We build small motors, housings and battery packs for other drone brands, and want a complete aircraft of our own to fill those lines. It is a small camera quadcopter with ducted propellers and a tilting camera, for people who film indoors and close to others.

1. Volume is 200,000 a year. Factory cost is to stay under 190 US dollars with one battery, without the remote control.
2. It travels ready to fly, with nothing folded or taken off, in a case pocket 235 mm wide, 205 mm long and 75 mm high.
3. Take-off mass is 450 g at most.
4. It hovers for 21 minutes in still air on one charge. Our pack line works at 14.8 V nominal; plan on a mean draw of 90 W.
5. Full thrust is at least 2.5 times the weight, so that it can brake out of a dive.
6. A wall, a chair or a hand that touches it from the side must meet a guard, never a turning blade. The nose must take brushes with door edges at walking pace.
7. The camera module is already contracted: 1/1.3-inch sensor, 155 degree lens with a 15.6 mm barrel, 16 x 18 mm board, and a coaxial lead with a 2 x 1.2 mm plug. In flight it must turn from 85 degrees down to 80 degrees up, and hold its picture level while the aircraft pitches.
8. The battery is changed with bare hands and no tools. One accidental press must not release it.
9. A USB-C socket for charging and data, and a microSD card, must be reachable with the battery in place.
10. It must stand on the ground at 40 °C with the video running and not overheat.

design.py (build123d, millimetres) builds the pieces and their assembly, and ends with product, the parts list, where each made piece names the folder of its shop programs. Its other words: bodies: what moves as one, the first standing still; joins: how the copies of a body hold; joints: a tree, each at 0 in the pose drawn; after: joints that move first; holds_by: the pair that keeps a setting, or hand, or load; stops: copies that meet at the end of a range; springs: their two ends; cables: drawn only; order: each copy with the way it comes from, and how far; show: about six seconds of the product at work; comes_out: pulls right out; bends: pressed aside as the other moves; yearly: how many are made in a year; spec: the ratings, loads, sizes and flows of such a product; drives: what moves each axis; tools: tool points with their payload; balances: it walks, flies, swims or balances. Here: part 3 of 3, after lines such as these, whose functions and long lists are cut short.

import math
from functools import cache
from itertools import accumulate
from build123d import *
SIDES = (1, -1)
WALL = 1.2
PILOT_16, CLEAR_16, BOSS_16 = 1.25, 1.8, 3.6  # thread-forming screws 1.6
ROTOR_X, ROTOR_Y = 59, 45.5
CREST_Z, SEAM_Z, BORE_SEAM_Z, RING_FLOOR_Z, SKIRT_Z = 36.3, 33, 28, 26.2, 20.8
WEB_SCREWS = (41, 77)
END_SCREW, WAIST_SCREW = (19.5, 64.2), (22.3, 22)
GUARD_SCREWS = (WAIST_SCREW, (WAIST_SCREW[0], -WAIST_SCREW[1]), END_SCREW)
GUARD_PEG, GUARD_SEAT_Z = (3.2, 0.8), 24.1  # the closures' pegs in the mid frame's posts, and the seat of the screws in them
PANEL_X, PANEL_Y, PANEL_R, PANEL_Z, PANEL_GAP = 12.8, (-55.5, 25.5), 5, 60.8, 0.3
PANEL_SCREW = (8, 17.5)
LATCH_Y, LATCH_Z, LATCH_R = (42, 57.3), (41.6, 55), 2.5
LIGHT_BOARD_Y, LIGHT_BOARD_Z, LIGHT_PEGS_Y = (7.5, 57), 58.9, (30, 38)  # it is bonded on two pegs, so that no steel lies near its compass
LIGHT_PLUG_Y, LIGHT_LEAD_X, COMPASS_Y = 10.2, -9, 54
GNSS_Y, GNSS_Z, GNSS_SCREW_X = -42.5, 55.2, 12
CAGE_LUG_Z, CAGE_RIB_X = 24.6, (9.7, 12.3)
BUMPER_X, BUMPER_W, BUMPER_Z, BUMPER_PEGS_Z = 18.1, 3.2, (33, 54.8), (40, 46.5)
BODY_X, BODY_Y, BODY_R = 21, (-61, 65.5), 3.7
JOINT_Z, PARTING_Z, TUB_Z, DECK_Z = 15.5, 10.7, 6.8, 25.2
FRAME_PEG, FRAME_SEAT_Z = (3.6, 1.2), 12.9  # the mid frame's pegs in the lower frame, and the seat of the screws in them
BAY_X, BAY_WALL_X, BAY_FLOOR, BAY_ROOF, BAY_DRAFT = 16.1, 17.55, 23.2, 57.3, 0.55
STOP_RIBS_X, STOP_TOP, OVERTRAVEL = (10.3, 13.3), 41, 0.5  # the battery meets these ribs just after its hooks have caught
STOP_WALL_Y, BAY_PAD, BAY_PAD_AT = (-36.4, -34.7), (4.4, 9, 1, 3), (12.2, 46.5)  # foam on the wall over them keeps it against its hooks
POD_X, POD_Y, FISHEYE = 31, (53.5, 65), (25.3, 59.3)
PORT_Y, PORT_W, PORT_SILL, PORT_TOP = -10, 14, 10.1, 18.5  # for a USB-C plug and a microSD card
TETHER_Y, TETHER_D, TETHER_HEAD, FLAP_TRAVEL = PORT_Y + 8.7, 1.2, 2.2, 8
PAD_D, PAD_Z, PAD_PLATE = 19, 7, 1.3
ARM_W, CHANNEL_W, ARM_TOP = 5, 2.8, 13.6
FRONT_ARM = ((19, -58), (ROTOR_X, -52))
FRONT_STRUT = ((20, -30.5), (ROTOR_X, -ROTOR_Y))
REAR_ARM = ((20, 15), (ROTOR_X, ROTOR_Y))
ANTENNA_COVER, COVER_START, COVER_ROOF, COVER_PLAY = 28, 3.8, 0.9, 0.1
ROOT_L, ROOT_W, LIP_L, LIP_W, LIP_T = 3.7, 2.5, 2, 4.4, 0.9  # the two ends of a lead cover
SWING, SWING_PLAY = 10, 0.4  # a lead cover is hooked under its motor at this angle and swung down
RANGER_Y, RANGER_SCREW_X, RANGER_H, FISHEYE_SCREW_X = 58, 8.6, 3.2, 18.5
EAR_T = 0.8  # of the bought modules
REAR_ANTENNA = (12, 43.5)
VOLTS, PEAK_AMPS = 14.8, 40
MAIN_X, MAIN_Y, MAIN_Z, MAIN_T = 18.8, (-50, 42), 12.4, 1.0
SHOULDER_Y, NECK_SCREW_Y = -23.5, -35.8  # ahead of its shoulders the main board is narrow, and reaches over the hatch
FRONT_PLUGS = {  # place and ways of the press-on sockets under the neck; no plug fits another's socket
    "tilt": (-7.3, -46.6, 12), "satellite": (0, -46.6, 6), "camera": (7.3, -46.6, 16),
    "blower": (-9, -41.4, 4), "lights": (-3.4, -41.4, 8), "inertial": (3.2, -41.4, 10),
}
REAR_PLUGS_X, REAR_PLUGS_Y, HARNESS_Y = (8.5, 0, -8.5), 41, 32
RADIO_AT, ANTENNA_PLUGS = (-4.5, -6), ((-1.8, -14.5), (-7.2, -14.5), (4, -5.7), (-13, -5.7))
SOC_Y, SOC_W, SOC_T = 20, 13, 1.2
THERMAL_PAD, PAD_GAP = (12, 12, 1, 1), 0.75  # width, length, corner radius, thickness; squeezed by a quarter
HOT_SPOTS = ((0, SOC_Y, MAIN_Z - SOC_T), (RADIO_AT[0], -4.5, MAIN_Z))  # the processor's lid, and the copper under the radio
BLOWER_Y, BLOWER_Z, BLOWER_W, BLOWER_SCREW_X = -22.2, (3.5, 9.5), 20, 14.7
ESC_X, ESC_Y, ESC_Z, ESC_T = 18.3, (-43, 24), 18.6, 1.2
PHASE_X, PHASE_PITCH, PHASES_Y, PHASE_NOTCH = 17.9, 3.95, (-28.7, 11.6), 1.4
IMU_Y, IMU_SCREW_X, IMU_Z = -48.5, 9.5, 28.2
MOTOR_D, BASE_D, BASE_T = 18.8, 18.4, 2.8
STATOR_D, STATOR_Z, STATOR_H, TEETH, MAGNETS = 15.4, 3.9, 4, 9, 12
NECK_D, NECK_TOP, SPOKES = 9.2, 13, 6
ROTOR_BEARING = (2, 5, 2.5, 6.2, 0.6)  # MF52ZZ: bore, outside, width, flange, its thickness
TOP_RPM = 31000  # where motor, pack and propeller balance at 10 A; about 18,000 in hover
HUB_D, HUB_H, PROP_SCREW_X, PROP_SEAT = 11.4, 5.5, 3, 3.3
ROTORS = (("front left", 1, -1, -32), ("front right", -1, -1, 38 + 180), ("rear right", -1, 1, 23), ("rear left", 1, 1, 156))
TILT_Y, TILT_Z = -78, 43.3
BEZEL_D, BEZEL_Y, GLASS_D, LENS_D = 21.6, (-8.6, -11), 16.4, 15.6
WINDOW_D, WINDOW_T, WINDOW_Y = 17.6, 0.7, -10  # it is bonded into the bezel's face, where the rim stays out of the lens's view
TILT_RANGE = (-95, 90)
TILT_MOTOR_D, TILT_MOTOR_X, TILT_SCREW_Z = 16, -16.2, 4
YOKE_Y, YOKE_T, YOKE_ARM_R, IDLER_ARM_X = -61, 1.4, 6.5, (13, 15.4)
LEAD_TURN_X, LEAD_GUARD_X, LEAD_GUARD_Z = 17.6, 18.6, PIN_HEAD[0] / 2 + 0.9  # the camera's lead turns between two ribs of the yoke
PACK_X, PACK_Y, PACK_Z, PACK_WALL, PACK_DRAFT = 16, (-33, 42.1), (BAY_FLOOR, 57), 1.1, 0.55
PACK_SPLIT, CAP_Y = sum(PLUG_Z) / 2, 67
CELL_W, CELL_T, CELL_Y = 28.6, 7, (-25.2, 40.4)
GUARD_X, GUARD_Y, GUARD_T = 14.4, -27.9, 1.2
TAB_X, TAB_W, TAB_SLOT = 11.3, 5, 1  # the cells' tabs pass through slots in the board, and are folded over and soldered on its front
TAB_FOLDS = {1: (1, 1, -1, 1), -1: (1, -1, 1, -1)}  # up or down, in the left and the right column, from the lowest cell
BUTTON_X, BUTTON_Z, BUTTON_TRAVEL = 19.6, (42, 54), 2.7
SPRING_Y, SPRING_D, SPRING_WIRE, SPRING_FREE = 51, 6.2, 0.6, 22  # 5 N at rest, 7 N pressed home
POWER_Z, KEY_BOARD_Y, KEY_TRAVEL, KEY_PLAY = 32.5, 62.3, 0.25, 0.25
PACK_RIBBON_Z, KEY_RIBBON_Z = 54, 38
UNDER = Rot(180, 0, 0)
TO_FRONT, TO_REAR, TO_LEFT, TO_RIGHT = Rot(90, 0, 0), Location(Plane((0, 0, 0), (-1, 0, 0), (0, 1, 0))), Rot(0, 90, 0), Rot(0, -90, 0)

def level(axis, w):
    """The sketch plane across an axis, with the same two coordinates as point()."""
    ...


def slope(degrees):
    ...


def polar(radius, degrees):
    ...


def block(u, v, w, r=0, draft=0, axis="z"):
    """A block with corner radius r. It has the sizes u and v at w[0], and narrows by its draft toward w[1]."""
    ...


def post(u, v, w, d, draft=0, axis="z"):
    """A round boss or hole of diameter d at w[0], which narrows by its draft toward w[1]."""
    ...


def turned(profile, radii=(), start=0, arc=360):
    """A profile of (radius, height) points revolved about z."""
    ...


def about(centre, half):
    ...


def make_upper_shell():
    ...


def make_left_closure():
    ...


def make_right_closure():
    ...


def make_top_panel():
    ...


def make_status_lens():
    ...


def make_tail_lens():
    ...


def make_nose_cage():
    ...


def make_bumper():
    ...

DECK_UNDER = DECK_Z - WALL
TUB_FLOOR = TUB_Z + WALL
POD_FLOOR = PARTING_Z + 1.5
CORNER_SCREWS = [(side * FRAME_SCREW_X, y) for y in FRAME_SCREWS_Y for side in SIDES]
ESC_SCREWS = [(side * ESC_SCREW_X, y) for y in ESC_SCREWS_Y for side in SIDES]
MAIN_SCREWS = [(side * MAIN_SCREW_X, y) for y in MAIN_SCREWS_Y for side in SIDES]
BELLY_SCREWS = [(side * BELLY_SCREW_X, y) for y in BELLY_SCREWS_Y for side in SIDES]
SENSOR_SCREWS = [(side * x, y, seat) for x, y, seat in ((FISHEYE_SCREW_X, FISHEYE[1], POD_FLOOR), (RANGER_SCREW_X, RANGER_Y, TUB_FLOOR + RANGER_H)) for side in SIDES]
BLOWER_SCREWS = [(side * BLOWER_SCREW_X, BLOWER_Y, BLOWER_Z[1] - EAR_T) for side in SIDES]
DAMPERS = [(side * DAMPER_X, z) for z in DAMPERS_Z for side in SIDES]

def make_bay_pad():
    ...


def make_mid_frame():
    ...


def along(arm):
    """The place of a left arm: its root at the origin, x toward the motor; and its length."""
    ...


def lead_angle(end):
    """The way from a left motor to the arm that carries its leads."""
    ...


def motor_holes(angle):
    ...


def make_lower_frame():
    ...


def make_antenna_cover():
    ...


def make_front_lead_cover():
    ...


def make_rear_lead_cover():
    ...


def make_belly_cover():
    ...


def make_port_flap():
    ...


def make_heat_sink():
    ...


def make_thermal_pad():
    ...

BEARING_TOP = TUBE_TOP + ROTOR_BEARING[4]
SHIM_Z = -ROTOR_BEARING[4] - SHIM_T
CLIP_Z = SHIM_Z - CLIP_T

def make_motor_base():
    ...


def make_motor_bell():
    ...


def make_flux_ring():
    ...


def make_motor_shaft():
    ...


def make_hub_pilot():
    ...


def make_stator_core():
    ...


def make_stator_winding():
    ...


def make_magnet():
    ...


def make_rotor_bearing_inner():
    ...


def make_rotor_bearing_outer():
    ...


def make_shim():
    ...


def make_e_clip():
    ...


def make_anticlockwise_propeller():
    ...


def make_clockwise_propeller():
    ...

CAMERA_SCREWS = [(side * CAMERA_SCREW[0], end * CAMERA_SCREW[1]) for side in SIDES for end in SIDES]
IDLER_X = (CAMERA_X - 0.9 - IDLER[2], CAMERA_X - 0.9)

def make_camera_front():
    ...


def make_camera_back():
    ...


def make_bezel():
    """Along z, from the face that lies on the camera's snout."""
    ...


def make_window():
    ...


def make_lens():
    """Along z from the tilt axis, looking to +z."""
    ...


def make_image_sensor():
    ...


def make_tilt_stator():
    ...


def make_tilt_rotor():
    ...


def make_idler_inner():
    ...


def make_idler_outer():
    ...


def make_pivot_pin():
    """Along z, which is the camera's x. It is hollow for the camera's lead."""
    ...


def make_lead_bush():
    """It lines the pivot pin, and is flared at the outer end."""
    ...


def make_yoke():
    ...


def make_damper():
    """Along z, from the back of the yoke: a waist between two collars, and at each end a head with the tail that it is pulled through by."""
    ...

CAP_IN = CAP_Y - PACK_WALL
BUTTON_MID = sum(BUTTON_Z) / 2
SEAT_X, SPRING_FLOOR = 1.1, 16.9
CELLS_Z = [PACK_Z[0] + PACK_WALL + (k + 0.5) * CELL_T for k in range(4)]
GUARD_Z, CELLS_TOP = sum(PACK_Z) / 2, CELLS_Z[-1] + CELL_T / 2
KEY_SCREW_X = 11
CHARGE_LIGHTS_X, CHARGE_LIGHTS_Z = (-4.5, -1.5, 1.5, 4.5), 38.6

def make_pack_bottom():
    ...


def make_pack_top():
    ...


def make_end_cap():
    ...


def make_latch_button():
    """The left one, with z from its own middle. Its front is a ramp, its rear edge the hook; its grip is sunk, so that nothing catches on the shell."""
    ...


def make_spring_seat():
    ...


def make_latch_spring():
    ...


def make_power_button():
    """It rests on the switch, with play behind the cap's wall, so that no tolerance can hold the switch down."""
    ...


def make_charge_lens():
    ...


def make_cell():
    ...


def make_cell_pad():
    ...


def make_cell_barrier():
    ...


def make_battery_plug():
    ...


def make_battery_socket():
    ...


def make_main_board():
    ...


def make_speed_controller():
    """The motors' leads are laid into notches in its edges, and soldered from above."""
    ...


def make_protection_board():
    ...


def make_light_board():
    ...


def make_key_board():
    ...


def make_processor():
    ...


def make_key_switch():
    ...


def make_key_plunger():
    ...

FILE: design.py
def make_inertial_module():
    with BuildPart() as module:
        add(block(about(0, IMU_SCREW_X + 2.2), (-2.2, 2.2), (0, EAR_T), 2))
        add(block((-7, 7), (-5.5, 5.5), (0, 7), 1.5))
        add([post(side * IMU_SCREW_X, 0, (0, 1), CLEAR_16) for side in SIDES], mode=Mode.SUBTRACT)
    return module.part


def make_satellite_module():
    with BuildPart() as module:
        add(block(about(0, GNSS_SCREW_X + 2.2), (-9, 8.5), (-EAR_T, 0), 1.5))
        add([block((-8, 8), (-8, 8), (0, 4), 1.5), block((-7, 7), (-7, 6), (-2.8, -EAR_T), 0.5)])
        add([post(side * GNSS_SCREW_X, 0, (-1, 0), CLEAR_16) for side in SIDES], mode=Mode.SUBTRACT)
    return module.part


def make_fisheye():
    ear = FISHEYE_SCREW_X - FISHEYE[0]
    with BuildPart() as camera:
        add([block((-3.8, 3.8), (-3.8, 3.8), (0, 5.5), 1), block((ear - 1.8, 0), (-1.8, 1.8), (0, EAR_T), 1.7)])
        add(post(ear, 0, (0, EAR_T), CLEAR_16), mode=Mode.SUBTRACT)
        add(turned(((0, -3.8), (3.15, -3.8), (3.15, 0), (0, 0)), (0, 1.6)))
    return camera.part


def make_range_sensor():
    with BuildPart() as sensor:
        add([block((-6.5, 6.5), (-4, 4), (0.2, RANGER_H), 0.8), block((-4, 4), (-2, 2), (-WALL, 0.2), 1), block(about(0, RANGER_SCREW_X + 1.8), (-1.8, 1.8), (RANGER_H, RANGER_H + EAR_T), 1.7)])
        add([post(side * RANGER_SCREW_X, 0, (RANGER_H, RANGER_H + EAR_T), CLEAR_16) for side in SIDES], mode=Mode.SUBTRACT)
        add([post(side * 2, 0, (-WALL, 0.3 - WALL), 2.4) for side in SIDES], mode=Mode.SUBTRACT)
    return sensor.part


def make_blower():
    """It draws from above and blows toward +y."""
    half, (low, high) = BLOWER_W / 2, BLOWER_Z
    with BuildPart() as blower:
        add([block(about(0, half), about(0, half), BLOWER_Z, 1.5), block(about(0, BLOWER_SCREW_X + 1.8), (-1.8, 1.8), (high - EAR_T, high), 1.7)])
        add([post(0, 0, (low + 0.5, high - 0.8), BLOWER_W - 1.6), block(about(0, half - 1.6), (0, half), (low + 0.5, TUB_FLOOR)), post(0, 0, (high - 1, high), 13)], mode=Mode.SUBTRACT)
        add([post(x, 0, (seat, high), CLEAR_16) for x, _, seat in BLOWER_SCREWS], mode=Mode.SUBTRACT)
        add(post(0, 0, (low, high - 1.2), 8))
    return blower.part


def make_antenna():
    with BuildPart() as foil:
        Box(20, 2.6, 0.3, align=(Align.MIN, Align.CENTER, Align.MAX))
    return foil.part


def screw(d, length, head, high, socket=False, pointed=True):
    """A pan or socket head screw: the origin under its head, the shank toward -z."""
    tip = (0.1 * d, 0.8 * d) if pointed else (0.38 * d, 0.12 * d)
    with BuildPart() as part:
        add(turned(((0, -length), (tip[0], -length), (d / 2, tip[1] - length), (d / 2, 0), (head / 2, 0), (head / 2, high), (0, high)), (0, 0, 0, 0, 0, 0.15 if socket else high / 2)))
        with BuildSketch(level("z", high)):
            if socket:
                RegularPolygon(0.75, 6, major_radius=False)
            else:
                Rectangle(head * 0.55, d / 4)
                Rectangle(d / 4, head * 0.55)
        extrude(amount=-0.55 * high, mode=Mode.SUBTRACT)
    return part.part


def make_screw_16x4():
    return screw(1.6, 4, 3, 1.33)


def make_screw_16x5():
    return screw(1.6, 5, 3, 1.33)


def make_screw_20x8():
    return screw(2, 8, 3.8, 1.66)


def make_screw_20x10():
    return screw(2, 10, 3.8, 1.66)


def make_motor_screw():
    return screw(2, 4, 4, 1.6, pointed=False)


def make_tilt_screw():
    return screw(1.6, 3, 3.2, 1.3, pointed=False)


def make_propeller_screw():
    return screw(1.6, 6, 3, 1.6, socket=True, pointed=False)


# ---------------------------------------------------------------- places

SEATS = [Pos(side * ROTOR_X, end * ROTOR_Y, JOINT_Z) * Rot(0, 0, 90 + side * (lead_angle(end) - 90)) for _, side, end, _ in ROTORS]
SPINS = [Pos(side * ROTOR_X, end * ROTOR_Y, JOINT_Z) * Rot(0, 0, angle) for _, side, end, angle in ROTORS]
BEARINGS = [seat * place for seat in SEATS for place in (Pos(0, 0, -ROTOR_BEARING[4]), Pos(0, 0, BEARING_TOP) * UNDER)]
GIMBAL = Pos(0, TILT_Y, TILT_Z)
KEYS = Pos(0, KEY_BOARD_Y - 0.8, POWER_Z) * TO_REAR


def on_arm(arm, side, x, y=0.0, z=0.0):
    """A place on an arm of either side: x along it from the root, y across it, z above the floor."""
    (x0, y0), (x1, y1) = arm
    return Pos(side * x0, y0) * Rot(0, 0, math.degrees(math.atan2(y1 - y0, side * (x1 - x0)))) * Pos(x, side * y, z)


if __name__ == "__main__":
    base, bell, flux_ring, shaft, pilot = make_motor_base(), make_motor_bell(), make_flux_ring(), make_motor_shaft(), make_hub_pilot()
    core, winding, magnet, shim, clip = make_stator_core(), make_stator_winding(), make_magnet(), make_shim(), make_e_clip()
    inner_ring, outer_ring = make_rotor_bearing_inner(), make_rotor_bearing_outer()
    clockwise, anticlockwise = make_clockwise_propeller(), make_anticlockwise_propeller()
    bumper, damper, antenna, fisheye = make_bumper(), make_damper(), make_antenna(), make_fisheye()
    antenna_cover, front_cover, rear_cover = make_antenna_cover(), make_front_lead_cover(), make_rear_lead_cover()
    cell, cell_pad, button, spring = make_cell(), make_cell_pad(), make_latch_button(), make_latch_spring()
    thermal_pad, bay_pad = make_thermal_pad(), make_bay_pad()
    short_screw, screw_5, long_screw, board_screw = make_screw_16x4(), make_screw_16x5(), make_screw_20x8(), make_screw_20x10()
    motor_screw, tilt_screw, propeller_screw = make_motor_screw(), make_tilt_screw(), make_propeller_screw()
    assembly = Compound(children=[
        make_lower_frame(),  # Lower frame-1
        make_mid_frame(),  # Mid frame-1
        *[Pos(side * BAY_PAD_AT[0], STOP_WALL_Y[1], DECK_Z - 0.2) * Rot(BAY_DRAFT, 0, 0) * Pos(0, 0, BAY_PAD_AT[1] - DECK_Z + 0.2) * TO_REAR * bay_pad for side in SIDES],  # Bay pad
        make_upper_shell(),  # Upper shell-1
        make_left_closure(),  # Left ring closure-1
        make_right_closure(),  # Right ring closure-1
        make_nose_cage(),  # Nose cage-1
        *[Pos((side - 1) * BUMPER_X, 0, 0) * bumper for side in SIDES],  # Bumper
        make_top_panel(),  # Top panel-1
        make_status_lens(),  # Status lens-1
        make_tail_lens(),  # Tail lens-1
        *[on_arm(FRONT_ARM, side, COVER_START, z=PARTING_Z) * antenna_cover for side in SIDES],  # Antenna cover
        *[on_arm(FRONT_STRUT, side, COVER_START, z=PARTING_Z) * front_cover for side in SIDES],  # Front lead cover
        *[on_arm(REAR_ARM, side, COVER_START, z=PARTING_Z) * rear_cover for side in SIDES],  # Rear lead cover
        make_belly_cover(),  # Belly cover-1
        make_port_flap(),  # Port flap-1
        *[seat * base for seat in SEATS],  # Motor base
        *[seat * core for seat in SEATS],  # Stator core
        *[seat * winding for seat in SEATS],  # Stator winding
        *[place * outer_ring for place in BEARINGS],  # Rotor bearing outer ring
        *[place * inner_ring for place in BEARINGS],  # Rotor bearing inner ring
        *[spin * bell for spin in SPINS],  # Motor bell
        *[spin * flux_ring for spin in SPINS],  # Flux ring
        *[spin * Rot(0, 0, 360 * k / MAGNETS) * magnet for spin in SPINS for k in range(MAGNETS)],  # Magnet
        *[spin * shaft for spin in SPINS],  # Motor shaft
        *[spin * pilot for spin in SPINS],  # Hub pilot

        *[spin * Pos(0, 0, SHIM_Z) * shim for spin in SPINS],  # Shim
        *[spin * Pos(0, 0, CLIP_Z) * clip for spin in SPINS],  # E-clip
        *[spin * Pos(0, 0, NECK_TOP) * clockwise for spin in SPINS[0::2]],  # Clockwise propeller
        *[spin * Pos(0, 0, NECK_TOP) * anticlockwise for spin in SPINS[1::2]],  # Anticlockwise propeller
        *[spin * Pos(side * PROP_SCREW_X, 0, NECK_TOP + PROP_SEAT) * propeller_screw for spin in SPINS for side in SIDES],  # Propeller screw
        *[seat * Pos(x, y, -PAD_PLATE) * UNDER * motor_screw for seat in SEATS for x, y in motor_holes(0)],  # Motor screw
        GIMBAL * make_yoke(),  # Yoke-1
        *[Pos(x, YOKE_Y, z) * TO_REAR * damper for x, z in DAMPERS],  # Damper
        GIMBAL * make_tilt_stator(),  # Tilt motor stator-1
        GIMBAL * make_tilt_rotor(),  # Tilt motor rotor-1
        *[GIMBAL * Pos(TILT_MOTOR_X - YOKE_T, 0, side * TILT_SCREW_Z) * TO_RIGHT * tilt_screw for side in SIDES],  # Tilt motor screw
        GIMBAL * TO_LEFT * make_pivot_pin(),  # Pivot pin-1
        GIMBAL * TO_LEFT * make_lead_bush(),  # Lead bush-1
        GIMBAL * Pos(IDLER_X[0], 0, 0) * TO_LEFT * make_idler_inner(),  # Idler bearing inner ring-1
        GIMBAL * Pos(IDLER_X[0], 0, 0) * TO_LEFT * make_idler_outer(),  # Idler bearing outer ring-1
        GIMBAL * make_camera_front(),  # Camera front-1
        GIMBAL * make_camera_back(),  # Camera back-1
        GIMBAL * TO_FRONT * make_lens(),  # Lens-1
        GIMBAL * make_image_sensor(),  # Image sensor-1
        GIMBAL * Pos(0, WINDOW_Y, 0) * TO_FRONT * make_window(),  # Lens window-1
        GIMBAL * Pos(0, BEZEL_Y[0], 0) * TO_FRONT * make_bezel(),  # Bezel-1
        *[GIMBAL * Pos(x, 1.3, z) * TO_REAR * screw_5 for x, z in CAMERA_SCREWS],  # Camera screw
        make_heat_sink(),  # Heat sink-1
        *[Pos(x, y, z - PAD_GAP) * thermal_pad for x, y, z in HOT_SPOTS],  # Thermal pad
        Pos(0, BLOWER_Y, 0) * make_blower(),  # Blower-1
        *[Pos(x, y, seat + EAR_T) * short_screw for x, y, seat in BLOWER_SCREWS],  # Blower screw
        Pos(0, SOC_Y, MAIN_Z) * make_processor(),  # Video processor-1
        Pos(0, 0, MAIN_Z) * make_main_board(),  # Main board-1
        *[Pos(x, y, MAIN_Z + MAIN_T) * board_screw for x, y in MAIN_SCREWS],  # Main board screw
        Pos(0, NECK_SCREW_Y, MAIN_Z + MAIN_T) * short_screw,  # Board neck screw-1
        Pos(0, 0, ESC_Z) * make_speed_controller(),  # Speed controller-1
        make_battery_plug(),  # Battery plug-1
        *[Pos(x, y, ESC_Z + ESC_T) * screw_5 for x, y in ESC_SCREWS],  # Controller screw
        Pos(0, 0, LIGHT_BOARD_Z) * make_light_board(),  # Light board-1
        Pos(0, IMU_Y, IMU_Z) * make_inertial_module(),  # Inertial module-1
        *[Pos(side * IMU_SCREW_X, IMU_Y, IMU_Z + EAR_T) * short_screw for side in SIDES],  # Inertial module screw
        Pos(0, GNSS_Y, GNSS_Z) * make_satellite_module(),  # Satellite module-1
        *[Pos(side * GNSS_SCREW_X, GNSS_Y, GNSS_Z - EAR_T) * UNDER * short_screw for side in SIDES],  # Satellite module screw
        *[Pos(side * FISHEYE[0], FISHEYE[1], POD_FLOOR) * Rot(0, 0, 90 - 90 * side) * fisheye for side in SIDES],  # Fisheye camera
        Pos(0, RANGER_Y, TUB_FLOOR) * make_range_sensor(),  # Range sensor-1
        *[Pos(x, y, seat + EAR_T) * short_screw for x, y, seat in SENSOR_SCREWS],  # Sensor screw
        *[on_arm(FRONT_ARM, side, 10, z=ARM_TOP - COVER_ROOF) * antenna for side in SIDES],  # Antenna
        *[Pos(side * REAR_ANTENNA[0], REAR_ANTENNA[1], TUB_FLOOR) * Rot(0, 0, 90) * UNDER * antenna for side in SIDES],  # Antenna
        *[Pos(side * PANEL_SCREW[0], PANEL_SCREW[1], PANEL_Z + WALL) * short_screw for side in SIDES],  # Panel screw
        *[Pos(side * x, 0, RING_FLOOR_Z) * UNDER * screw_5 for side in SIDES for x in WEB_SCREWS],  # Web screw
        *[Pos(side * x, y, GUARD_SEAT_Z) * UNDER * screw_5 for side in SIDES for x, y in GUARD_SCREWS],  # Guard screw
        *[Pos(side * END_SCREW[0], -END_SCREW[1], CAGE_LUG_Z) * UNDER * screw_5 for side in SIDES],  # Cage screw
        *[Pos(x, y, FRAME_SEAT_Z) * UNDER * long_screw for x, y in CORNER_SCREWS],  # Frame screw
        *[Pos(x, y, TUB_Z - 1.2) * UNDER * screw_5 for x, y in BELLY_SCREWS],  # Belly screw
        make_pack_bottom(),  # Battery case bottom-1
        make_pack_top(),  # Battery case top-1
        make_end_cap(),  # Battery end cap-1
        *[Pos(0, 0, z - CELL_T / 2) * cell for z in CELLS_Z],  # Cell
        *[Pos(side * 8.5, sum(CELL_Y) / 2, CELLS_TOP) * cell_pad for side in SIDES],  # Cell pad
        Pos(0, CELL_Y[0], sum(CELLS_Z) / 4) * TO_FRONT * make_cell_barrier(),  # Cell barrier-1
        Pos(0, GUARD_Y + GUARD_T, GUARD_Z) * TO_FRONT * make_protection_board(),  # Protection board-1
        make_battery_socket(),  # Battery socket-1
        *[Pos(0, 0, BUTTON_MID) * Rot(0, turn, 0) * button for turn in (0, 180)],  # Latch button
        make_spring_seat(),  # Spring seat-1
        *[Pos(side * SEAT_X, SPRING_Y, BUTTON_MID) * Rot(0, side * 90, 0) * spring for side in SIDES],  # Latch spring
        KEYS * make_key_board(),  # Key board-1
        KEYS * Pos(0, 0, 0.8) * make_key_switch(),  # Key switch-1
        KEYS * Pos(0, 0, 0.8) * make_key_plunger(),  # Key plunger-1
        *[KEYS * Pos(side * KEY_SCREW_X, 0, 0) * UNDER * short_screw for side in SIDES],  # Key board screw
        Pos(0, CAP_IN - KEY_PLAY, POWER_Z) * TO_REAR * make_power_button(),  # Power button-1
        Pos(0, CAP_IN, CHARGE_LIGHTS_Z) * TO_REAR * make_charge_lens(),  # Charge lens-1
    ])


def copies(name, first, last=None):
    return [f"{name}-{k}" for k in range(first, (last or first) + 1)]


def made(material, finish, folder):
    return {"folder": folder, "material": material, "finish": finish}


BLACK, DARK, BLUE = "#2b2b2d plastic", "#1c1c1e plastic", "#0a84f0 plastic"
SCREWS = {
    "TAPPING 1.6x4": ("Panel", "Inertial module", "Satellite module", "Sensor", "Key board", "Blower", "Board neck"),
    "TAPPING 1.6x5": ("Camera", "Controller", "Web", "Guard", "Cage", "Belly"),
    "TAPPING 2x8": ("Frame",),
    "TAPPING 2x10": ("Main board",),
    "ISO7045 M2x4 with locking patch": ("Motor",),
    "ISO7045 M1.6x3 with locking patch": ("Tilt motor",),
    "ISO4762 M1.6x6 with locking patch": ("Propeller",),
}
STATOR, TILT_MOTOR = "wound stator 1504, 9 slots, 3000 rpm/V, 14.8 V 10 A", "brushless gimbal motor 1603 with Hall sensors, 5 V 0.5 A"
KEY = "tactile switch KMR2, 4.2 x 2.8, 50 mA"
ROTOR_BALLS, IDLER_BALLS, CAMERA = "flanged ball bearing MF52ZZ 2x5x2.5", "ball bearing MR85 5x8x2", "camera module, 1/1.3 inch 12 MP sensor with 155 degree f/2.8 lens, four lanes on a micro-coaxial lead"


def rotor_body(k):
    propeller = f"{'Clockwise' if k % 2 else 'Anticlockwise'} propeller-{(k + 1) // 2}"
    singles = [f"{name}-{k}" for name in ("Motor bell", "Flux ring", "Motor shaft", "Hub pilot", "Shim", "E-clip")]
    return [*singles, propeller, *copies("Magnet", MAGNETS * (k - 1) + 1, MAGNETS * k), *copies("Rotor bearing inner ring", 2 * k - 1, 2 * k), *copies("Propeller screw", 2 * k - 1, 2 * k)]


def motor_joins(k):
    return [
        [f"Stator core-{k}", f"Motor base-{k}", "glue"],
        *[[f"Flux ring-{k}", f"Motor bell-{k}", how] for how in ("press", "glue")],  # a light press fit centres it, and retaining compound holds it
        [f"Motor shaft-{k}", f"Motor bell-{k}", "press"],
        [f"Hub pilot-{k}", f"Motor shaft-{k}", "press"],
        [f"E-clip-{k}", f"Motor shaft-{k}", "snap"],
        *[[ring, f"Motor base-{k}", "press"] for ring in copies("Rotor bearing outer ring", 2 * k - 1, 2 * k)],
        *[[ring, f"Motor shaft-{k}", "press"] for ring in copies("Rotor bearing inner ring", 2 * k - 1, 2 * k)],
        *[[one, f"Flux ring-{k}", "glue"] for one in copies("Magnet", MAGNETS * (k - 1) + 1, MAGNETS * k)],
    ]


UP, DOWN, FRONT, REAR, LEFT, RIGHT = [0, 0, 1], [0, 0, -1], [0, -1, 0], [0, 1, 0], [1, 0, 0], [-1, 0, 0]


def put(what, way=None, travel=20, **more):
    return {"put": [what] if isinstance(what, str) else what, **({"from": way, "travel": travel} if way else {}), **more}


def group(name, *steps):
    return {"group": name, "steps": list(steps)}


def motor_steps(k):
    """Each finished bell is balanced on a balancing machine, with a dab of epoxy inside its rim; the dab is not drawn"""
    bearing = lambda n: [f"Rotor bearing outer ring-{n}", f"Rotor bearing inner ring-{n}"]
    return [
        group(f"bell {k}", put(f"Motor bell-{k}"), put(f"Motor shaft-{k}", DOWN), put(f"Hub pilot-{k}", UP, 6), put(f"Flux ring-{k}", DOWN), put(copies("Magnet", MAGNETS * (k - 1) + 1, MAGNETS * k), DOWN, 12)),
        group(f"motor {k}", put(f"Motor base-{k}"), put(bearing(2 * k - 1), DOWN, 5), put(bearing(2 * k), UP, 5), put([f"Stator core-{k}", f"Stator winding-{k}"], UP, 10), put(f"@bell {k}", UP, 15),
              put(f"Shim-{k}", DOWN, 4), put(f"E-clip-{k}", [*polar(-1, ROTORS[k - 1][3]), 0], 14)),
    ]


def hook_on(name, arm, side):
    """A lead cover goes on with its root raised: its lip is pushed under the motor, and it is swung down."""
    hinge = on_arm(arm, side, along(arm)[1] - BASE_D / 2, z=JOINT_Z)
    way = lambda *direction: [round(value, 3) for value in (hinge * Pos(*direction)).position - hinge.position]
    back, rise = polar(LIP_L, SWING)
    return put(name, turn={"at": list(hinge.position), "axis": way(0, 1, 0), "angle": SWING}, path=[way(-back, 0, rise), [0, 0, 25]])


BATTERY = ["Battery case bottom-1", "Battery case top-1", "Battery end cap-1", *copies("Cell", 1, 4), *copies("Cell pad", 1, 2), "Cell barrier-1", "Protection board-1", "Battery socket-1", "Spring seat-1",
           *copies("Latch spring", 1, 2), "Key board-1", "Key switch-1", *copies("Key board screw", 1, 2), "Charge lens-1"]

AIRCRAFT = [
    *[step for k in range(1, 5) for step in motor_steps(k)],
    put("Lower frame-1"),
    *[step for k in (1, 2) for step in (group(f"antenna cover {k}", put(f"Antenna cover-{k}"), put(f"Antenna-{k}", DOWN, 5)), put(f"@antenna cover {k}", UP, 25))],
    put(copies("Antenna", 3, 4), UP, 12),
    put("Heat sink-1", UP),
    put(copies("Thermal pad", 1, 2), UP, 10),
    put("Blower-1", UP),
    put(copies("Blower screw", 1, 2), UP, 15),
    group("main board", put("Main board-1"), put("Video processor-1", DOWN, 5)),
    put("@main board", UP, 10),
    put([*copies("Main board screw", 1, 4), "Board neck screw-1"], UP, 15),
    put([*copies("Fisheye camera", 1, 2), "Range sensor-1"], UP, 15),
    put(copies("Sensor screw", 1, 4), UP, 15),
    *[put(f"@motor {k}", UP, 10) for k in range(1, 5)],  # their leads drop into the arms' open channels
    put(copies("Motor screw", 1, 12), DOWN, 15),
    *[hook_on(f"{name} lead cover-{k}", arm, side) for name, arm in (("Front", FRONT_STRUT), ("Rear", REAR_ARM)) for k, side in enumerate(SIDES, 1)],
    group("speed controller", put("Speed controller-1"), put("Battery plug-1", UP, 5)),
    put("@speed controller", UP, 10),  # then the leads are laid into its notches and soldered from above
    put(copies("Controller screw", 1, 4), UP, 12),
    group("camera", put("Camera back-1"), put(["Tilt motor stator-1", "Tilt motor rotor-1"], FRONT), put(["Idler bearing inner ring-1", "Idler bearing outer ring-1"], FRONT, 10), put(["Lens-1", "Image sensor-1"], FRONT),
          put("Camera front-1", FRONT), put(copies("Camera screw", 1, 4), REAR), put("Bezel-1", FRONT, 5), put("Lens window-1", FRONT, 5)),
    group("middle", put("Mid frame-1"), put("Inertial module-1", UP, 35), put(copies("Inertial module screw", 1, 2), UP, 35), put(copies("Bay pad", 1, 2), REAR, 5),
          put(copies("Damper", 1, 4), FRONT, 12)),  # pulled in by their tails while the bulkhead is open behind
    group("top", put("Upper shell-1"), put("Tail lens-1", DOWN, 40), put("Status lens-1", UP, 8), put("Light board-1", DOWN, 40), put("Satellite module-1", DOWN, 40), put(copies("Satellite module screw", 1, 2), DOWN, 40),
          put(["Left ring closure-1", "Right ring closure-1"], DOWN, 10), put(copies("Web screw", 1, 4), DOWN, 12), put("Top panel-1", UP, 8), put(copies("Panel screw", 1, 2), UP, 8), put("@middle", DOWN, 40), put(copies("Guard screw", 1, 6), DOWN),
          put("Yoke-1", FRONT, 35),  # the dampers' other tails are pulled through it before the camera is in the way
          put("@camera", FRONT, 25), put(copies("Tilt motor screw", 1, 2), RIGHT, 8), put("Pivot pin-1", LEFT, 10), put("Lead bush-1", LEFT, 10)),  # pin and bush are threaded over the camera's plug
    put("@top", UP, 25),
    put(copies("Frame screw", 1, 4), DOWN, 25),
    put("Belly cover-1", DOWN, 10),  # the front leads hang out of the hatch under their slots in the deck; their plugs are pressed on first
    put(copies("Belly screw", 1, 4), DOWN, 12),
    group("nose", put("Nose cage-1"), put(copies("Bumper", 1, 2), FRONT, 8)),
    put("@nose", FRONT, 50),
    put(copies("Cage screw", 1, 2), DOWN, 30),
    put("Port flap-1", LEFT, 15),
    put([*copies("Clockwise propeller", 1, 2), *copies("Anticlockwise propeller", 1, 2)], UP, 45),
    put(copies("Propeller screw", 1, 8), UP, 12),
]


def lead(d, finish, corners, bodies=("frame",)):
    """A cable along a line of corners, each rounded to a little over three diameters. The bodies take its first points in turn; the last takes the rest."""
    corners = [Vector(corner) for corner in corners]
    ways = [(b - a).normalized() for a, b in zip(corners, corners[1:])]
    points = [(corners[0], ways[0])]
    for corner, into, out in zip(corners[1:], ways, ways[1:]):
        reach = max(3.1 * d * slope(into.get_angle(out) / 2), 0.3)
        points += [(corner - into * reach, into), (corner + out * reach, out)]
    points.append((corners[-1], ways[-1]))
    rounded = lambda vector: [round(value, 3) for value in vector]
    return {"d": d, "finish": finish, "through": [[bodies[min(k, len(bodies) - 1)], rounded(at), rounded(way)] for k, (at, way) in enumerate(points)]}


def phase_leads(side, end):
    """Three leads from a motor's winding, down through its foot, along its arm and up into the notches of the speed controller."""
    arm = FRONT_STRUT if end < 0 else REAR_ARM
    length, leads = along(arm)[1], []
    for k, (radius, z) in zip((-1, 0, 1), ((5.3, 9.8), (6.5, 11), (5.3, 9.8))):
        at = lambda x, z: on_arm(arm, side, x, 0.62 * k, z).position
        notch = [(side * PHASE_X, PHASES_Y[end > 0] + k * PHASE_PITCH, high) for high in (ESC_Z - 1.5, ESC_Z + ESC_T)]
        leads.append(lead(1.2, "black rubber", (at(length - radius, JOINT_Z + STATOR_Z - 0.85), at(length - radius, z), at(-3.4, z), *notch)))
    return leads


def into_socket(name, x, y):
    """The last corners of a lead that comes down through the deck at x and y, and ends in a press-on plug under the main board's neck."""
    plug_x, plug_y, _ = FRONT_PLUGS[name]
    return [(x, y, DECK_UNDER - 2), (plug_x, y, HATCH_Z), (plug_x, plug_y, HATCH_Z)]


SOCKET_Z, HATCH_Z, COAX_Z, DROP_Z = MAIN_Z + MAIN_T + 0.55, MAIN_Z - 0.9, MAIN_Z + MAIN_T + 1.2, DECK_Z + 2
RIBBON = "#b8742a plastic"

# Supply rails
#   VBAT 14.8 V (17 V full), 6 A in hover, 40 A in bursts: four cells, by their tabs to the protection board; its 40 A fuse, two switches in the plus lead, socket and plug lead to the speed controller,
#     whose capacitors and clamp take what the rotors give back. The minus lead is never opened, so the gauge's data lines keep their ground.
#     The power button (key board, ribbon) wakes the gauge, works the switches and lights the charge lights; the gauge opens the switches on a short, a flat or full cell, or heat. Disarming stops the four gate drivers.
#   VBAT 1.5 A either way: speed controller to main board, in the ten-way harness with the four throttle lines and the gauge's data.
#     The main board's charger feeds it from the USB-C socket (5 to 20 V), and charges the pack in about 90 minutes.
#   SYS 12 to 17 V, 0.6 A: the charger's system output, from the pack through its battery switch, or from USB-C while the pack is flat or out.
#   5 V 1 A, 3.3 V 1.4 A and 0.9 V 3.7 A: step-down converters for 28 V on the main board, fed from SYS.
# Loads and inputs
#   Four rotors, held to 10 A each by a shunt: a controller and six transistors each on the speed controller, three leads each; no encoder, no brake.
#   Tilt motor, 5 V 0.5 A, and its Hall sensors: a three-phase driver on the main board, one lead through the yoke.
#   Camera, 3.3 V 0.25 A, four lanes: main board, coaxial bundle through the bush in the hollow pivot pin, where it only twists.
#   Blower, 5 V 0.1 A: main board, one lead. It draws air from the belly's front slots, through the hatch and past the boards, and drives it along the fins: 5.5 W raise the sink by about 35 K.
#   Inertial module, satellite module, light board with the compass, two fisheye cameras and the range sensor, 3.3 V: main board, one lead each, with supply, ground and signals.
#   Four antennas: radio module on the main board, one coaxial lead each.
CABLES = [
    *[one for _, side, end, _ in ROTORS for one in phase_leads(side, end)],
    lead(1.1, "black rubber", ((6.4, TILT_Y + 3.5, TILT_Z), (6.4, TILT_Y, TILT_Z), (LEAD_TURN_X, TILT_Y, TILT_Z), (LEAD_TURN_X, -70, TILT_Z), (16.4, -64, TILT_Z), (16.3, -52.6, TILT_Z), (9.6, -52.6, 38), (9.6, -52.6, DROP_Z),
                               *into_socket("camera", 9.6, -53.4)), ("camera",) * 3 + ("frame",)),
    lead(0.9, "black rubber", ((-15.5, TILT_Y + TILT_MOTOR_D / 2, TILT_Z), (-15.5, -52.2, TILT_Z), (-9.7, -52.2, 38), (-9.7, -52.2, DROP_Z), *into_socket("tilt", -9.7, -53))),
    lead(0.8, "grey rubber", ((7, -52.6, 32), (9.6, -52.6, 32), (8, -52.6, DROP_Z), *into_socket("inertial", 7.8, -53))),
    lead(0.8, "grey rubber", ((-5, -47, GNSS_Z - 2.8), (-5, -47, 48), (-7.9, -52.2, 38), (-7.9, -52.2, DROP_Z), *into_socket("satellite", -7.7, -52.6))),
    lead(0.8, "grey rubber", ((0, LIGHT_PLUG_Y - 1, PANEL_Z - 0.5), (0, LIGHT_PLUG_Y - 6, PANEL_Z + 0.5), (0, 0, PANEL_Z + 0.5), (LIGHT_LEAD_X, -20, PANEL_Z + 0.5), (LIGHT_LEAD_X, -34, PANEL_Z + 0.5), (LIGHT_LEAD_X, -40, 58),
                              (LIGHT_LEAD_X, -53.6, 58), (-8.6, -53.8, DROP_Z), *into_socket("lights", -8.6, -54))),
    lead(0.6, "red rubber", ((-3.6, BLOWER_Y - BLOWER_W / 2, 9), (-3.6, -38.5, 9), (*FRONT_PLUGS["blower"][:2], HATCH_Z))),
    *[lead(0.6, "grey rubber", (on_arm(FRONT_ARM, side, 10, z=12.3).position, on_arm(FRONT_ARM, side, -4, z=12.3).position, (side * 11.8, -53, COAX_Z), (side * 11.8, -22, COAX_Z), (x, y - 4, COAX_Z), (x, y, COAX_Z)))
      for side, (x, y) in zip(SIDES, ANTENNA_PLUGS)],
    *[lead(0.6, "grey rubber", ((side * REAR_ANTENNA[0], 50, TUB_FLOOR + 0.6), (side * REAR_ANTENNA[0], 46.5, TUB_FLOOR + 0.6), (side * REAR_ANTENNA[0], 43, COAX_Z + 1.2), (side * REAR_ANTENNA[0], 3, COAX_Z + 1.2), (x, y + 3, COAX_Z), (x, y, COAX_Z)))
      for side, (x, y) in zip(SIDES, ANTENNA_PLUGS[2:])],
    *[lead(0.8, RIBBON, ((side * (FISHEYE[0] - 3.8), FISHEYE[1] - 2.6, SOCKET_Z), (side * REAR_PLUGS_X[0], FISHEYE[1] - 2.6, SOCKET_Z), (side * REAR_PLUGS_X[0], REAR_PLUGS_Y, SOCKET_Z))) for side in SIDES],
    lead(0.6, RIBBON, ((0, RANGER_Y - 4, 10), (0, 50, 10), (0, 45, SOCKET_Z), (0, REAR_PLUGS_Y, SOCKET_Z))),
    lead(1, "red rubber", ((0, ESC_Y[1] - 1, ESC_Z - 1.4), (0, 29, ESC_Z - 1.4), (0, 36, 21.4), (0, 43, 21.4), (0, 43, SOCKET_Z + 1.2), (0, HARNESS_Y, SOCKET_Z + 1.2))),
    *[lead(0.15, "nickel", ((side * TAB_X, CELL_Y[0], z), (side * TAB_X, GUARD_Y - 0.1, z), (side * TAB_X, GUARD_Y - 0.1, z + fold * 3.5)), ("battery",)) for side, folds in TAB_FOLDS.items() for z, fold in zip(CELLS_Z, folds)],
    lead(0.2, RIBBON, ((0, GUARD_Y + GUARD_T + 1, PACK_RIBBON_Z), (0, 45, PACK_RIBBON_Z), (0, 45, 41.6), (0, KEY_BOARD_Y - 1.3, 41.6), (0, KEY_BOARD_Y - 1.3, KEY_RIBBON_Z)), ("battery",)),
]

product = {
    "name": "Ducted 3-inch camera quadcopter",
    "yearly": 200000,
    "balances": True,
    "pieces": {
        "Lower frame": made("PA6-GF30", DARK, "lower_frame"),
        "Mid frame": made("PA6-GF30", DARK, "mid_frame"),
        "Upper shell": made("PC-ABS", BLACK, "upper_shell"),
        "Left ring closure": made("PC-ABS", BLACK, "left_closure"),
        "Right ring closure": made("PC-ABS", BLACK, "right_closure"),
        "Nose cage": made("PC-ABS", BLACK, "nose_cage"),
        "Bumper": made("TPU", BLUE, "bumper"),
        "Top panel": made("PC", DARK, "top_panel"),
        "Status lens": made("PC", BLUE, "status_lens"),
        "Tail lens": made("PC", BLUE, "tail_lens"),
        "Antenna cover": made("PA6-GF30", BLACK, "antenna_cover"),
        "Front lead cover": made("PA6-GF30", BLACK, "front_lead_cover"),
        "Rear lead cover": made("PA6-GF30", BLACK, "rear_lead_cover"),
        "Belly cover": made("PC-ABS", DARK, "belly_cover"),
        "Port flap": made("TPU", DARK, "port_flap"),
        "Motor base": made("aluminium A380", "black paint", "motor_base"),
        "Motor bell": made("aluminium A380", "black paint", "motor_bell"),
        "Flux ring": made("mild steel S235", "blackened steel", "flux_ring"),
        "Motor shaft": made("stainless steel 420", "stainless steel", "motor_shaft"),
        "Hub pilot": made("brass C360", "brass", "hub_pilot"),
        "Clockwise propeller": made("PA6-GF30", BLACK, "clockwise_propeller"),
        "Anticlockwise propeller": made("PA6-GF30", BLACK, "anticlockwise_propeller"),
        "Yoke": made("PA6-GF30", DARK, "yoke"),
        "Damper": made("silicone", "black rubber", "damper"),
        "Pivot pin": made("stainless steel 303", "stainless steel", "pivot_pin"),
        "Camera front": made("PC", DARK, "camera_front"),
        "Camera back": made("PC", DARK, "camera_back"),
        "Bezel": made("PC", DARK, "bezel"),
        "Heat sink": made("aluminium A380", "aluminium", "heat_sink"),
        "Thermal pad": made("silicone", "grey rubber", "thermal_pad"),
        "Main board": made("FR4", "green plastic", "main_board"),
        "Speed controller": made("FR4", "green plastic", "speed_controller"),
        "Light board": made("FR4", "green plastic", "light_board"),
        "Protection board": made("FR4", "green plastic", "protection_board"),
        "Key board": made("FR4", "green plastic", "key_board"),
        "Battery case bottom": made("PC-ABS V0", DARK, "pack_bottom"),
        "Battery case top": made("PC-ABS V0", DARK, "pack_top"),
        "Battery end cap": made("PC-ABS V0", BLACK, "end_cap"),
        "Cell pad": made("foam", "grey foam", "cell_pad"),
        "Cell barrier": made("PET", "black plastic", "cell_barrier"),
        "Bay pad": made("foam", "grey foam", "bay_pad"),
        "Latch button": made("PC", BLACK, "latch_button"),
        "Spring seat": made("PC", DARK, "spring_seat"),
        "Latch spring": made("stainless steel 304", "stainless steel", "latch_spring"),
        "Power button": made("PC", DARK, "power_button"),
        "Charge lens": made("PC", "clear", "charge_lens"),
        "Stator core": {"bought": STATOR, "material": "electrical steel M270-35A", "finish": "dark grey paint", "grams": 2.4},
        "Stator winding": {"bought": STATOR, "material": "copper", "finish": "copper", "grams": 1.9},
        "Magnet": {"bought": "arc magnet N52SH 17.2 x 15.8 x 4, 22 degrees", "material": "steel", "finish": "nickel", "grams": 0.065},
        "Rotor bearing outer ring": {"bought": ROTOR_BALLS, "material": "steel", "finish": "steel", "grams": 0.18},
        "Rotor bearing inner ring": {"bought": ROTOR_BALLS, "material": "steel", "finish": "steel", "grams": 0.06},
        "Shim": {"bought": "shim washer DIN 988 2x3x0.2", "material": "steel", "finish": "steel"},
        "E-clip": {"bought": "DIN6799 1.5"},
        "Tilt motor stator": {"bought": TILT_MOTOR, "material": "aluminium", "finish": "black paint", "grams": 2.2,
                              "threads": [{"male": False, "d": 1.6, "pitch": 0.35, "from": [TILT_MOTOR_X, 0, side * TILT_SCREW_Z], "to": [TILT_MOTOR_X + 2.4, 0, side * TILT_SCREW_Z]} for side in SIDES]},
        "Tilt motor rotor": {"bought": TILT_MOTOR, "material": "aluminium", "finish": "black paint", "grams": 1.8},
        "Idler bearing inner ring": {"bought": IDLER_BALLS, "material": "steel", "finish": "steel", "grams": 0.1},
        "Idler bearing outer ring": {"bought": IDLER_BALLS, "material": "steel", "finish": "steel", "grams": 0.2},
        "Lead bush": {"bought": "PTFE sleeve 3.4 x 4 x 7, flared", "material": "PTFE", "finish": "white plastic"},
        "Lens": {"bought": CAMERA, "material": "glass", "finish": "#17493a paint", "grams": 4},
        "Image sensor": {"bought": CAMERA, "material": "FR4", "finish": "black plastic", "grams": 3},
        "Lens window": {"bought": "coated glass window 17.6 x 0.7", "material": "glass", "finish": "clear", "grams": 0.4},
        "Video processor": {"bought": "video and flight processor with stacked memory, BGA 13 x 13, 0.9 V 3.3 W", "material": "plastic", "finish": "black plastic", "grams": 0.5},
        "Battery plug": {"bought": "blade plug, 4 power and 2 data blades, right angle, 45 A", "material": "plastic", "finish": "black plastic", "grams": 3},
        "Battery socket": {"bought": "blade socket, 4 power and 2 data contacts, 45 A", "material": "plastic", "finish": "black plastic", "grams": 1.2},
        "Inertial module": {"bought": "inertial and barometer module in a damped case, 3.3 V", "material": "plastic", "finish": "grey plastic", "grams": 3},
        "Satellite module": {"bought": "satellite receiver module with patch antenna, 3.3 V", "material": "ceramic", "finish": "#c9b08a paint", "grams": 6},
        "Fisheye camera": {"bought": "fisheye vision camera module, 3.3 V", "material": "plastic", "finish": "black plastic", "grams": 1},
        "Range sensor": {"bought": "infrared time-of-flight range module, 3.3 V", "material": "plastic", "finish": "black plastic", "grams": 0.7},
        "Blower": {"bought": "radial blower 2006, 20 x 20 x 6, 5 V 0.1 A, with speed control", "material": "plastic", "finish": "black plastic", "grams": 2.5},
        "Antenna": {"bought": "foil antenna 2.4 and 5.8 GHz on a coaxial lead", "material": "plastic", "finish": "#b8742a plastic"},
        "Cell": {"bought": "lithium-ion pouch cell 3.69 V 2150 mAh, 7 x 28.6 x 65.6", "material": "aluminium", "finish": "aluminium", "grams": 29.5},
        "Key switch": {"bought": KEY, "material": "plastic", "finish": "steel", "grams": 0.04},
        "Key plunger": {"bought": KEY, "material": "plastic", "finish": "black plastic", "grams": 0.01},
        **{f"{name} screw": {"bought": size, "finish": "blackened steel"} for size, names in SCREWS.items() for name in names},
    },
    "bodies": {
        "frame": ["Lower frame-1"],
        **{f"{name} rotor": rotor_body(k) for k, (name, *_) in enumerate(ROTORS, 1)},
        "camera": ["Camera front-1", "Camera back-1", "Lens-1", "Image sensor-1", "Lens window-1", "Bezel-1", "Tilt motor rotor-1", "Idler bearing outer ring-1", *copies("Camera screw", 1, 4)],
        "battery": BATTERY,
        "left button": ["Latch button-1"],
        "right button": ["Latch button-2"],
        "power button": ["Power button-1", "Key plunger-1"],
        "port flap": ["Port flap-1"],
    },
    "joins": [
        *[join for k in range(1, 5) for join in motor_joins(k)],
        *[[f"{side} ring closure-1", "Upper shell-1", "glue"] for side in ("Left", "Right")],  # in the laps of both seams
        *[[one, "Nose cage-1", "glue"] for one in copies("Bumper", 1, 2)],
        *[[one, "Upper shell-1", "glue"] for one in ("Status lens-1", "Tail lens-1", "Light board-1")],
        *[[one, "Lower frame-1", "glue"] for one in copies("Antenna cover", 1, 2)],
        *[[f"Antenna-{k}", holder, "glue"] for k, holder in enumerate(("Antenna cover-1", "Antenna cover-2", "Lower frame-1", "Lower frame-1"), 1)],
        *[[one, holder, "snap"] for one in copies("Damper", 1, 4) for holder in ("Yoke-1", "Mid frame-1")],
        ["Pivot pin-1", "Yoke-1", "press"],
        ["Lead bush-1", "Pivot pin-1", "press"],
        ["Tilt motor rotor-1", "Camera back-1", "glue"],  # takes the play out of the hub's flats
        ["Lens-1", "Camera front-1", "glue"],
        ["Lens window-1", "Bezel-1", "glue"],
        ["Bezel-1", "Camera front-1", "glue"],
        ["Video processor-1", "Main board-1", "solder"],
        *[[one, "Heat sink-1", "glue"] for one in copies("Thermal pad", 1, 2)],
        *[[one, "Mid frame-1", "glue"] for one in copies("Bay pad", 1, 2)],
        ["Battery plug-1", "Speed controller-1", "solder"],
        ["Battery socket-1", "Protection board-1", "solder"],
        ["Key switch-1", "Key board-1", "solder"],
        ["Battery case top-1", "Battery case bottom-1", "glue"],  # in the step of the seam
        *[["Battery end cap-1", half, "glue"] for half in ("Battery case top-1", "Battery case bottom-1")],
        *[[f"Cell-{k}", f"Cell-{k - 1}" if k > 1 else "Battery case bottom-1", "glue"] for k in range(1, 5)],
        *[[one, "Cell-4", "glue"] for one in copies("Cell pad", 1, 2)],
        ["Cell barrier-1", "Cell-2", "glue"],
        ["Charge lens-1", "Battery end cap-1", "glue"],
        ["Spring seat-1", "Battery end cap-1", "glue"],
    ],
    "joints": [
        *[{"name": f"{name} rotor", "type": "hinge", "on": "frame", "moves": f"{name} rotor", "at": [side * ROTOR_X, end * ROTOR_Y, JOINT_Z + STATOR_Z], "axis": [0, 0, side * end]} for name, side, end, _ in ROTORS],
        {"name": "camera tilt", "type": "hinge", "on": "frame", "moves": "camera", "at": [0, TILT_Y, TILT_Z], "axis": [-1, 0, 0], "range": list(TILT_RANGE)},
        {"name": "battery", "type": "slide", "on": "frame", "moves": "battery", "at": [0, 0, PACK_SPLIT], "axis": REAR, "range": [-OVERTRAVEL, 110], "comes_out": True, "after": {"left button": BUTTON_TRAVEL, "right button": BUTTON_TRAVEL}},
        *[{"name": f"{name} button", "type": "slide", "on": "battery", "moves": f"{name} button", "at": [side * PACK_X, sum(LATCH_Y) / 2, BUTTON_MID], "axis": [-side, 0, 0], "range": [0, BUTTON_TRAVEL]} for name, side in (("left", 1), ("right", -1))],
        {"name": "power button", "type": "slide", "on": "battery", "moves": "power button", "at": [0, CAP_Y, POWER_Z], "axis": FRONT, "range": [0, KEY_TRAVEL], "holds_by": "hand"},  # the dome in the switch pushes it back
        {"name": "port flap", "type": "slide", "on": "frame", "moves": "port flap", "at": [BODY_X, PORT_Y, JOINT_Z], "axis": LEFT, "range": [0, FLAP_TRAVEL], "holds_by": ["Port flap-1", "Lower frame-1"]},  # once out, it also swings aside on its tether
    ],

    "stops": [{"joint": f"{name} button", "at": at, "between": [f"Latch button-{k}", other]} for k, name in ((1, "left"), (2, "right")) for at, other in ((0, "Battery end cap-1"), (BUTTON_TRAVEL, "Spring seat-1"))]
             + [{"joint": "battery", "at": -OVERTRAVEL, "between": ["Battery case top-1", "Mid frame-1"]}]
             + [{"joint": "power button", "at": at, "between": ["Key plunger-1", "Key switch-1"]} for at in (0, KEY_TRAVEL)]
             + [{"joint": "camera tilt", "at": at, "between": ["Bezel-1", "Yoke-1"]} for at in TILT_RANGE]
             + [{"joint": "port flap", "at": at, "between": ["Port flap-1", frame]} for at, frame in ((0, "Lower frame-1"), (FLAP_TRAVEL, "Mid frame-1"))],
    "springs": [{"copy": f"Latch spring-{k}", "from": ["battery", [side * SEAT_X, SPRING_Y, BUTTON_MID]], "to": [f"{name} button", [side * SPRING_FLOOR, SPRING_Y, BUTTON_MID]]} for k, name, side in ((1, "left", 1), (2, "right", -1))],
    "bends": [[one, "Battery case top-1"] for one in copies("Bay pad", 1, 2)],
    "drives": [
        *[{"joint": f"{name} rotor", "by": [f"Stator core-{k}", f"Flux ring-{k}"], "rated": 0.012, "peak": 0.03, "speed": 6 * TOP_RPM, "brake": False} for k, (name, *_) in enumerate(ROTORS, 1)],
        {"joint": "camera tilt", "by": ["Tilt motor stator-1", "Tilt motor rotor-1"], "rated": 0.005, "peak": 0.01, "speed": 100, "brake": False},
    ],
    "tools": [{"on": "Bezel-1", "at": [0, TILT_Y + BEZEL_Y[1], TILT_Z], "payload_kg": 0}],
    "cables": CABLES,
    "order": [
        group("aircraft", *AIRCRAFT),
        group("protection", put("Protection board-1"), put("Battery socket-1", FRONT, 5)),
        group("keys", put("Key board-1"), put(["Key switch-1", "Key plunger-1"], REAR, 5)),
        group("latch", put("Spring seat-1"), put("Latch spring-1", LEFT, 15), put("Latch spring-2", RIGHT, 15), put("Latch button-1", LEFT, 15), put("Latch button-2", RIGHT, 15)),
        group("end cap", put("Battery end cap-1"), put(["Power button-1", "Charge lens-1"], FRONT, 30), put("@keys", FRONT, 30), put(copies("Key board screw", 1, 2), FRONT, 30), put("@latch", FRONT, 30)),
        group("cells", put("Cell-1"), *[put(f"Cell-{k}", UP, 10) for k in range(2, 5)], put(copies("Cell pad", 1, 2), UP, 5), put("Cell barrier-1", FRONT, 5), put("@protection", FRONT, 10)),  # the tabs are soldered here, in the open
        group("battery", put("Battery case bottom-1"), put("@cells", UP, 10), put("Battery case top-1", UP, 32), put("@end cap", REAR, 10)),
        put("@battery"),
        put("@aircraft", FRONT, 110, aside={"Latch button-1": [-BUTTON_TRAVEL, 0, 0], "Latch button-2": [BUTTON_TRAVEL, 0, 0]}),  # it is the battery that slides into the aircraft, its ramps pushing the buttons in
    ],
    "show": [
        {"move": {**{f"{name} rotor": 720 for name, *_ in ROTORS}, "camera tilt": -85}, "seconds": 2, "steady": True},
        {"move": {**{f"{name} rotor": 1800 for name, *_ in ROTORS}, "camera tilt": 80}, "seconds": 2.5, "steady": True},
        {"move": {**{f"{name} rotor": 2520 for name, *_ in ROTORS}, "camera tilt": 0}, "seconds": 1.5, "steady": True},
    ],
    "spec": {"size": [212, 185, 64], "grams": 377, "volts": VOLTS, "watts": 90, "run_hours": 0.35},
}
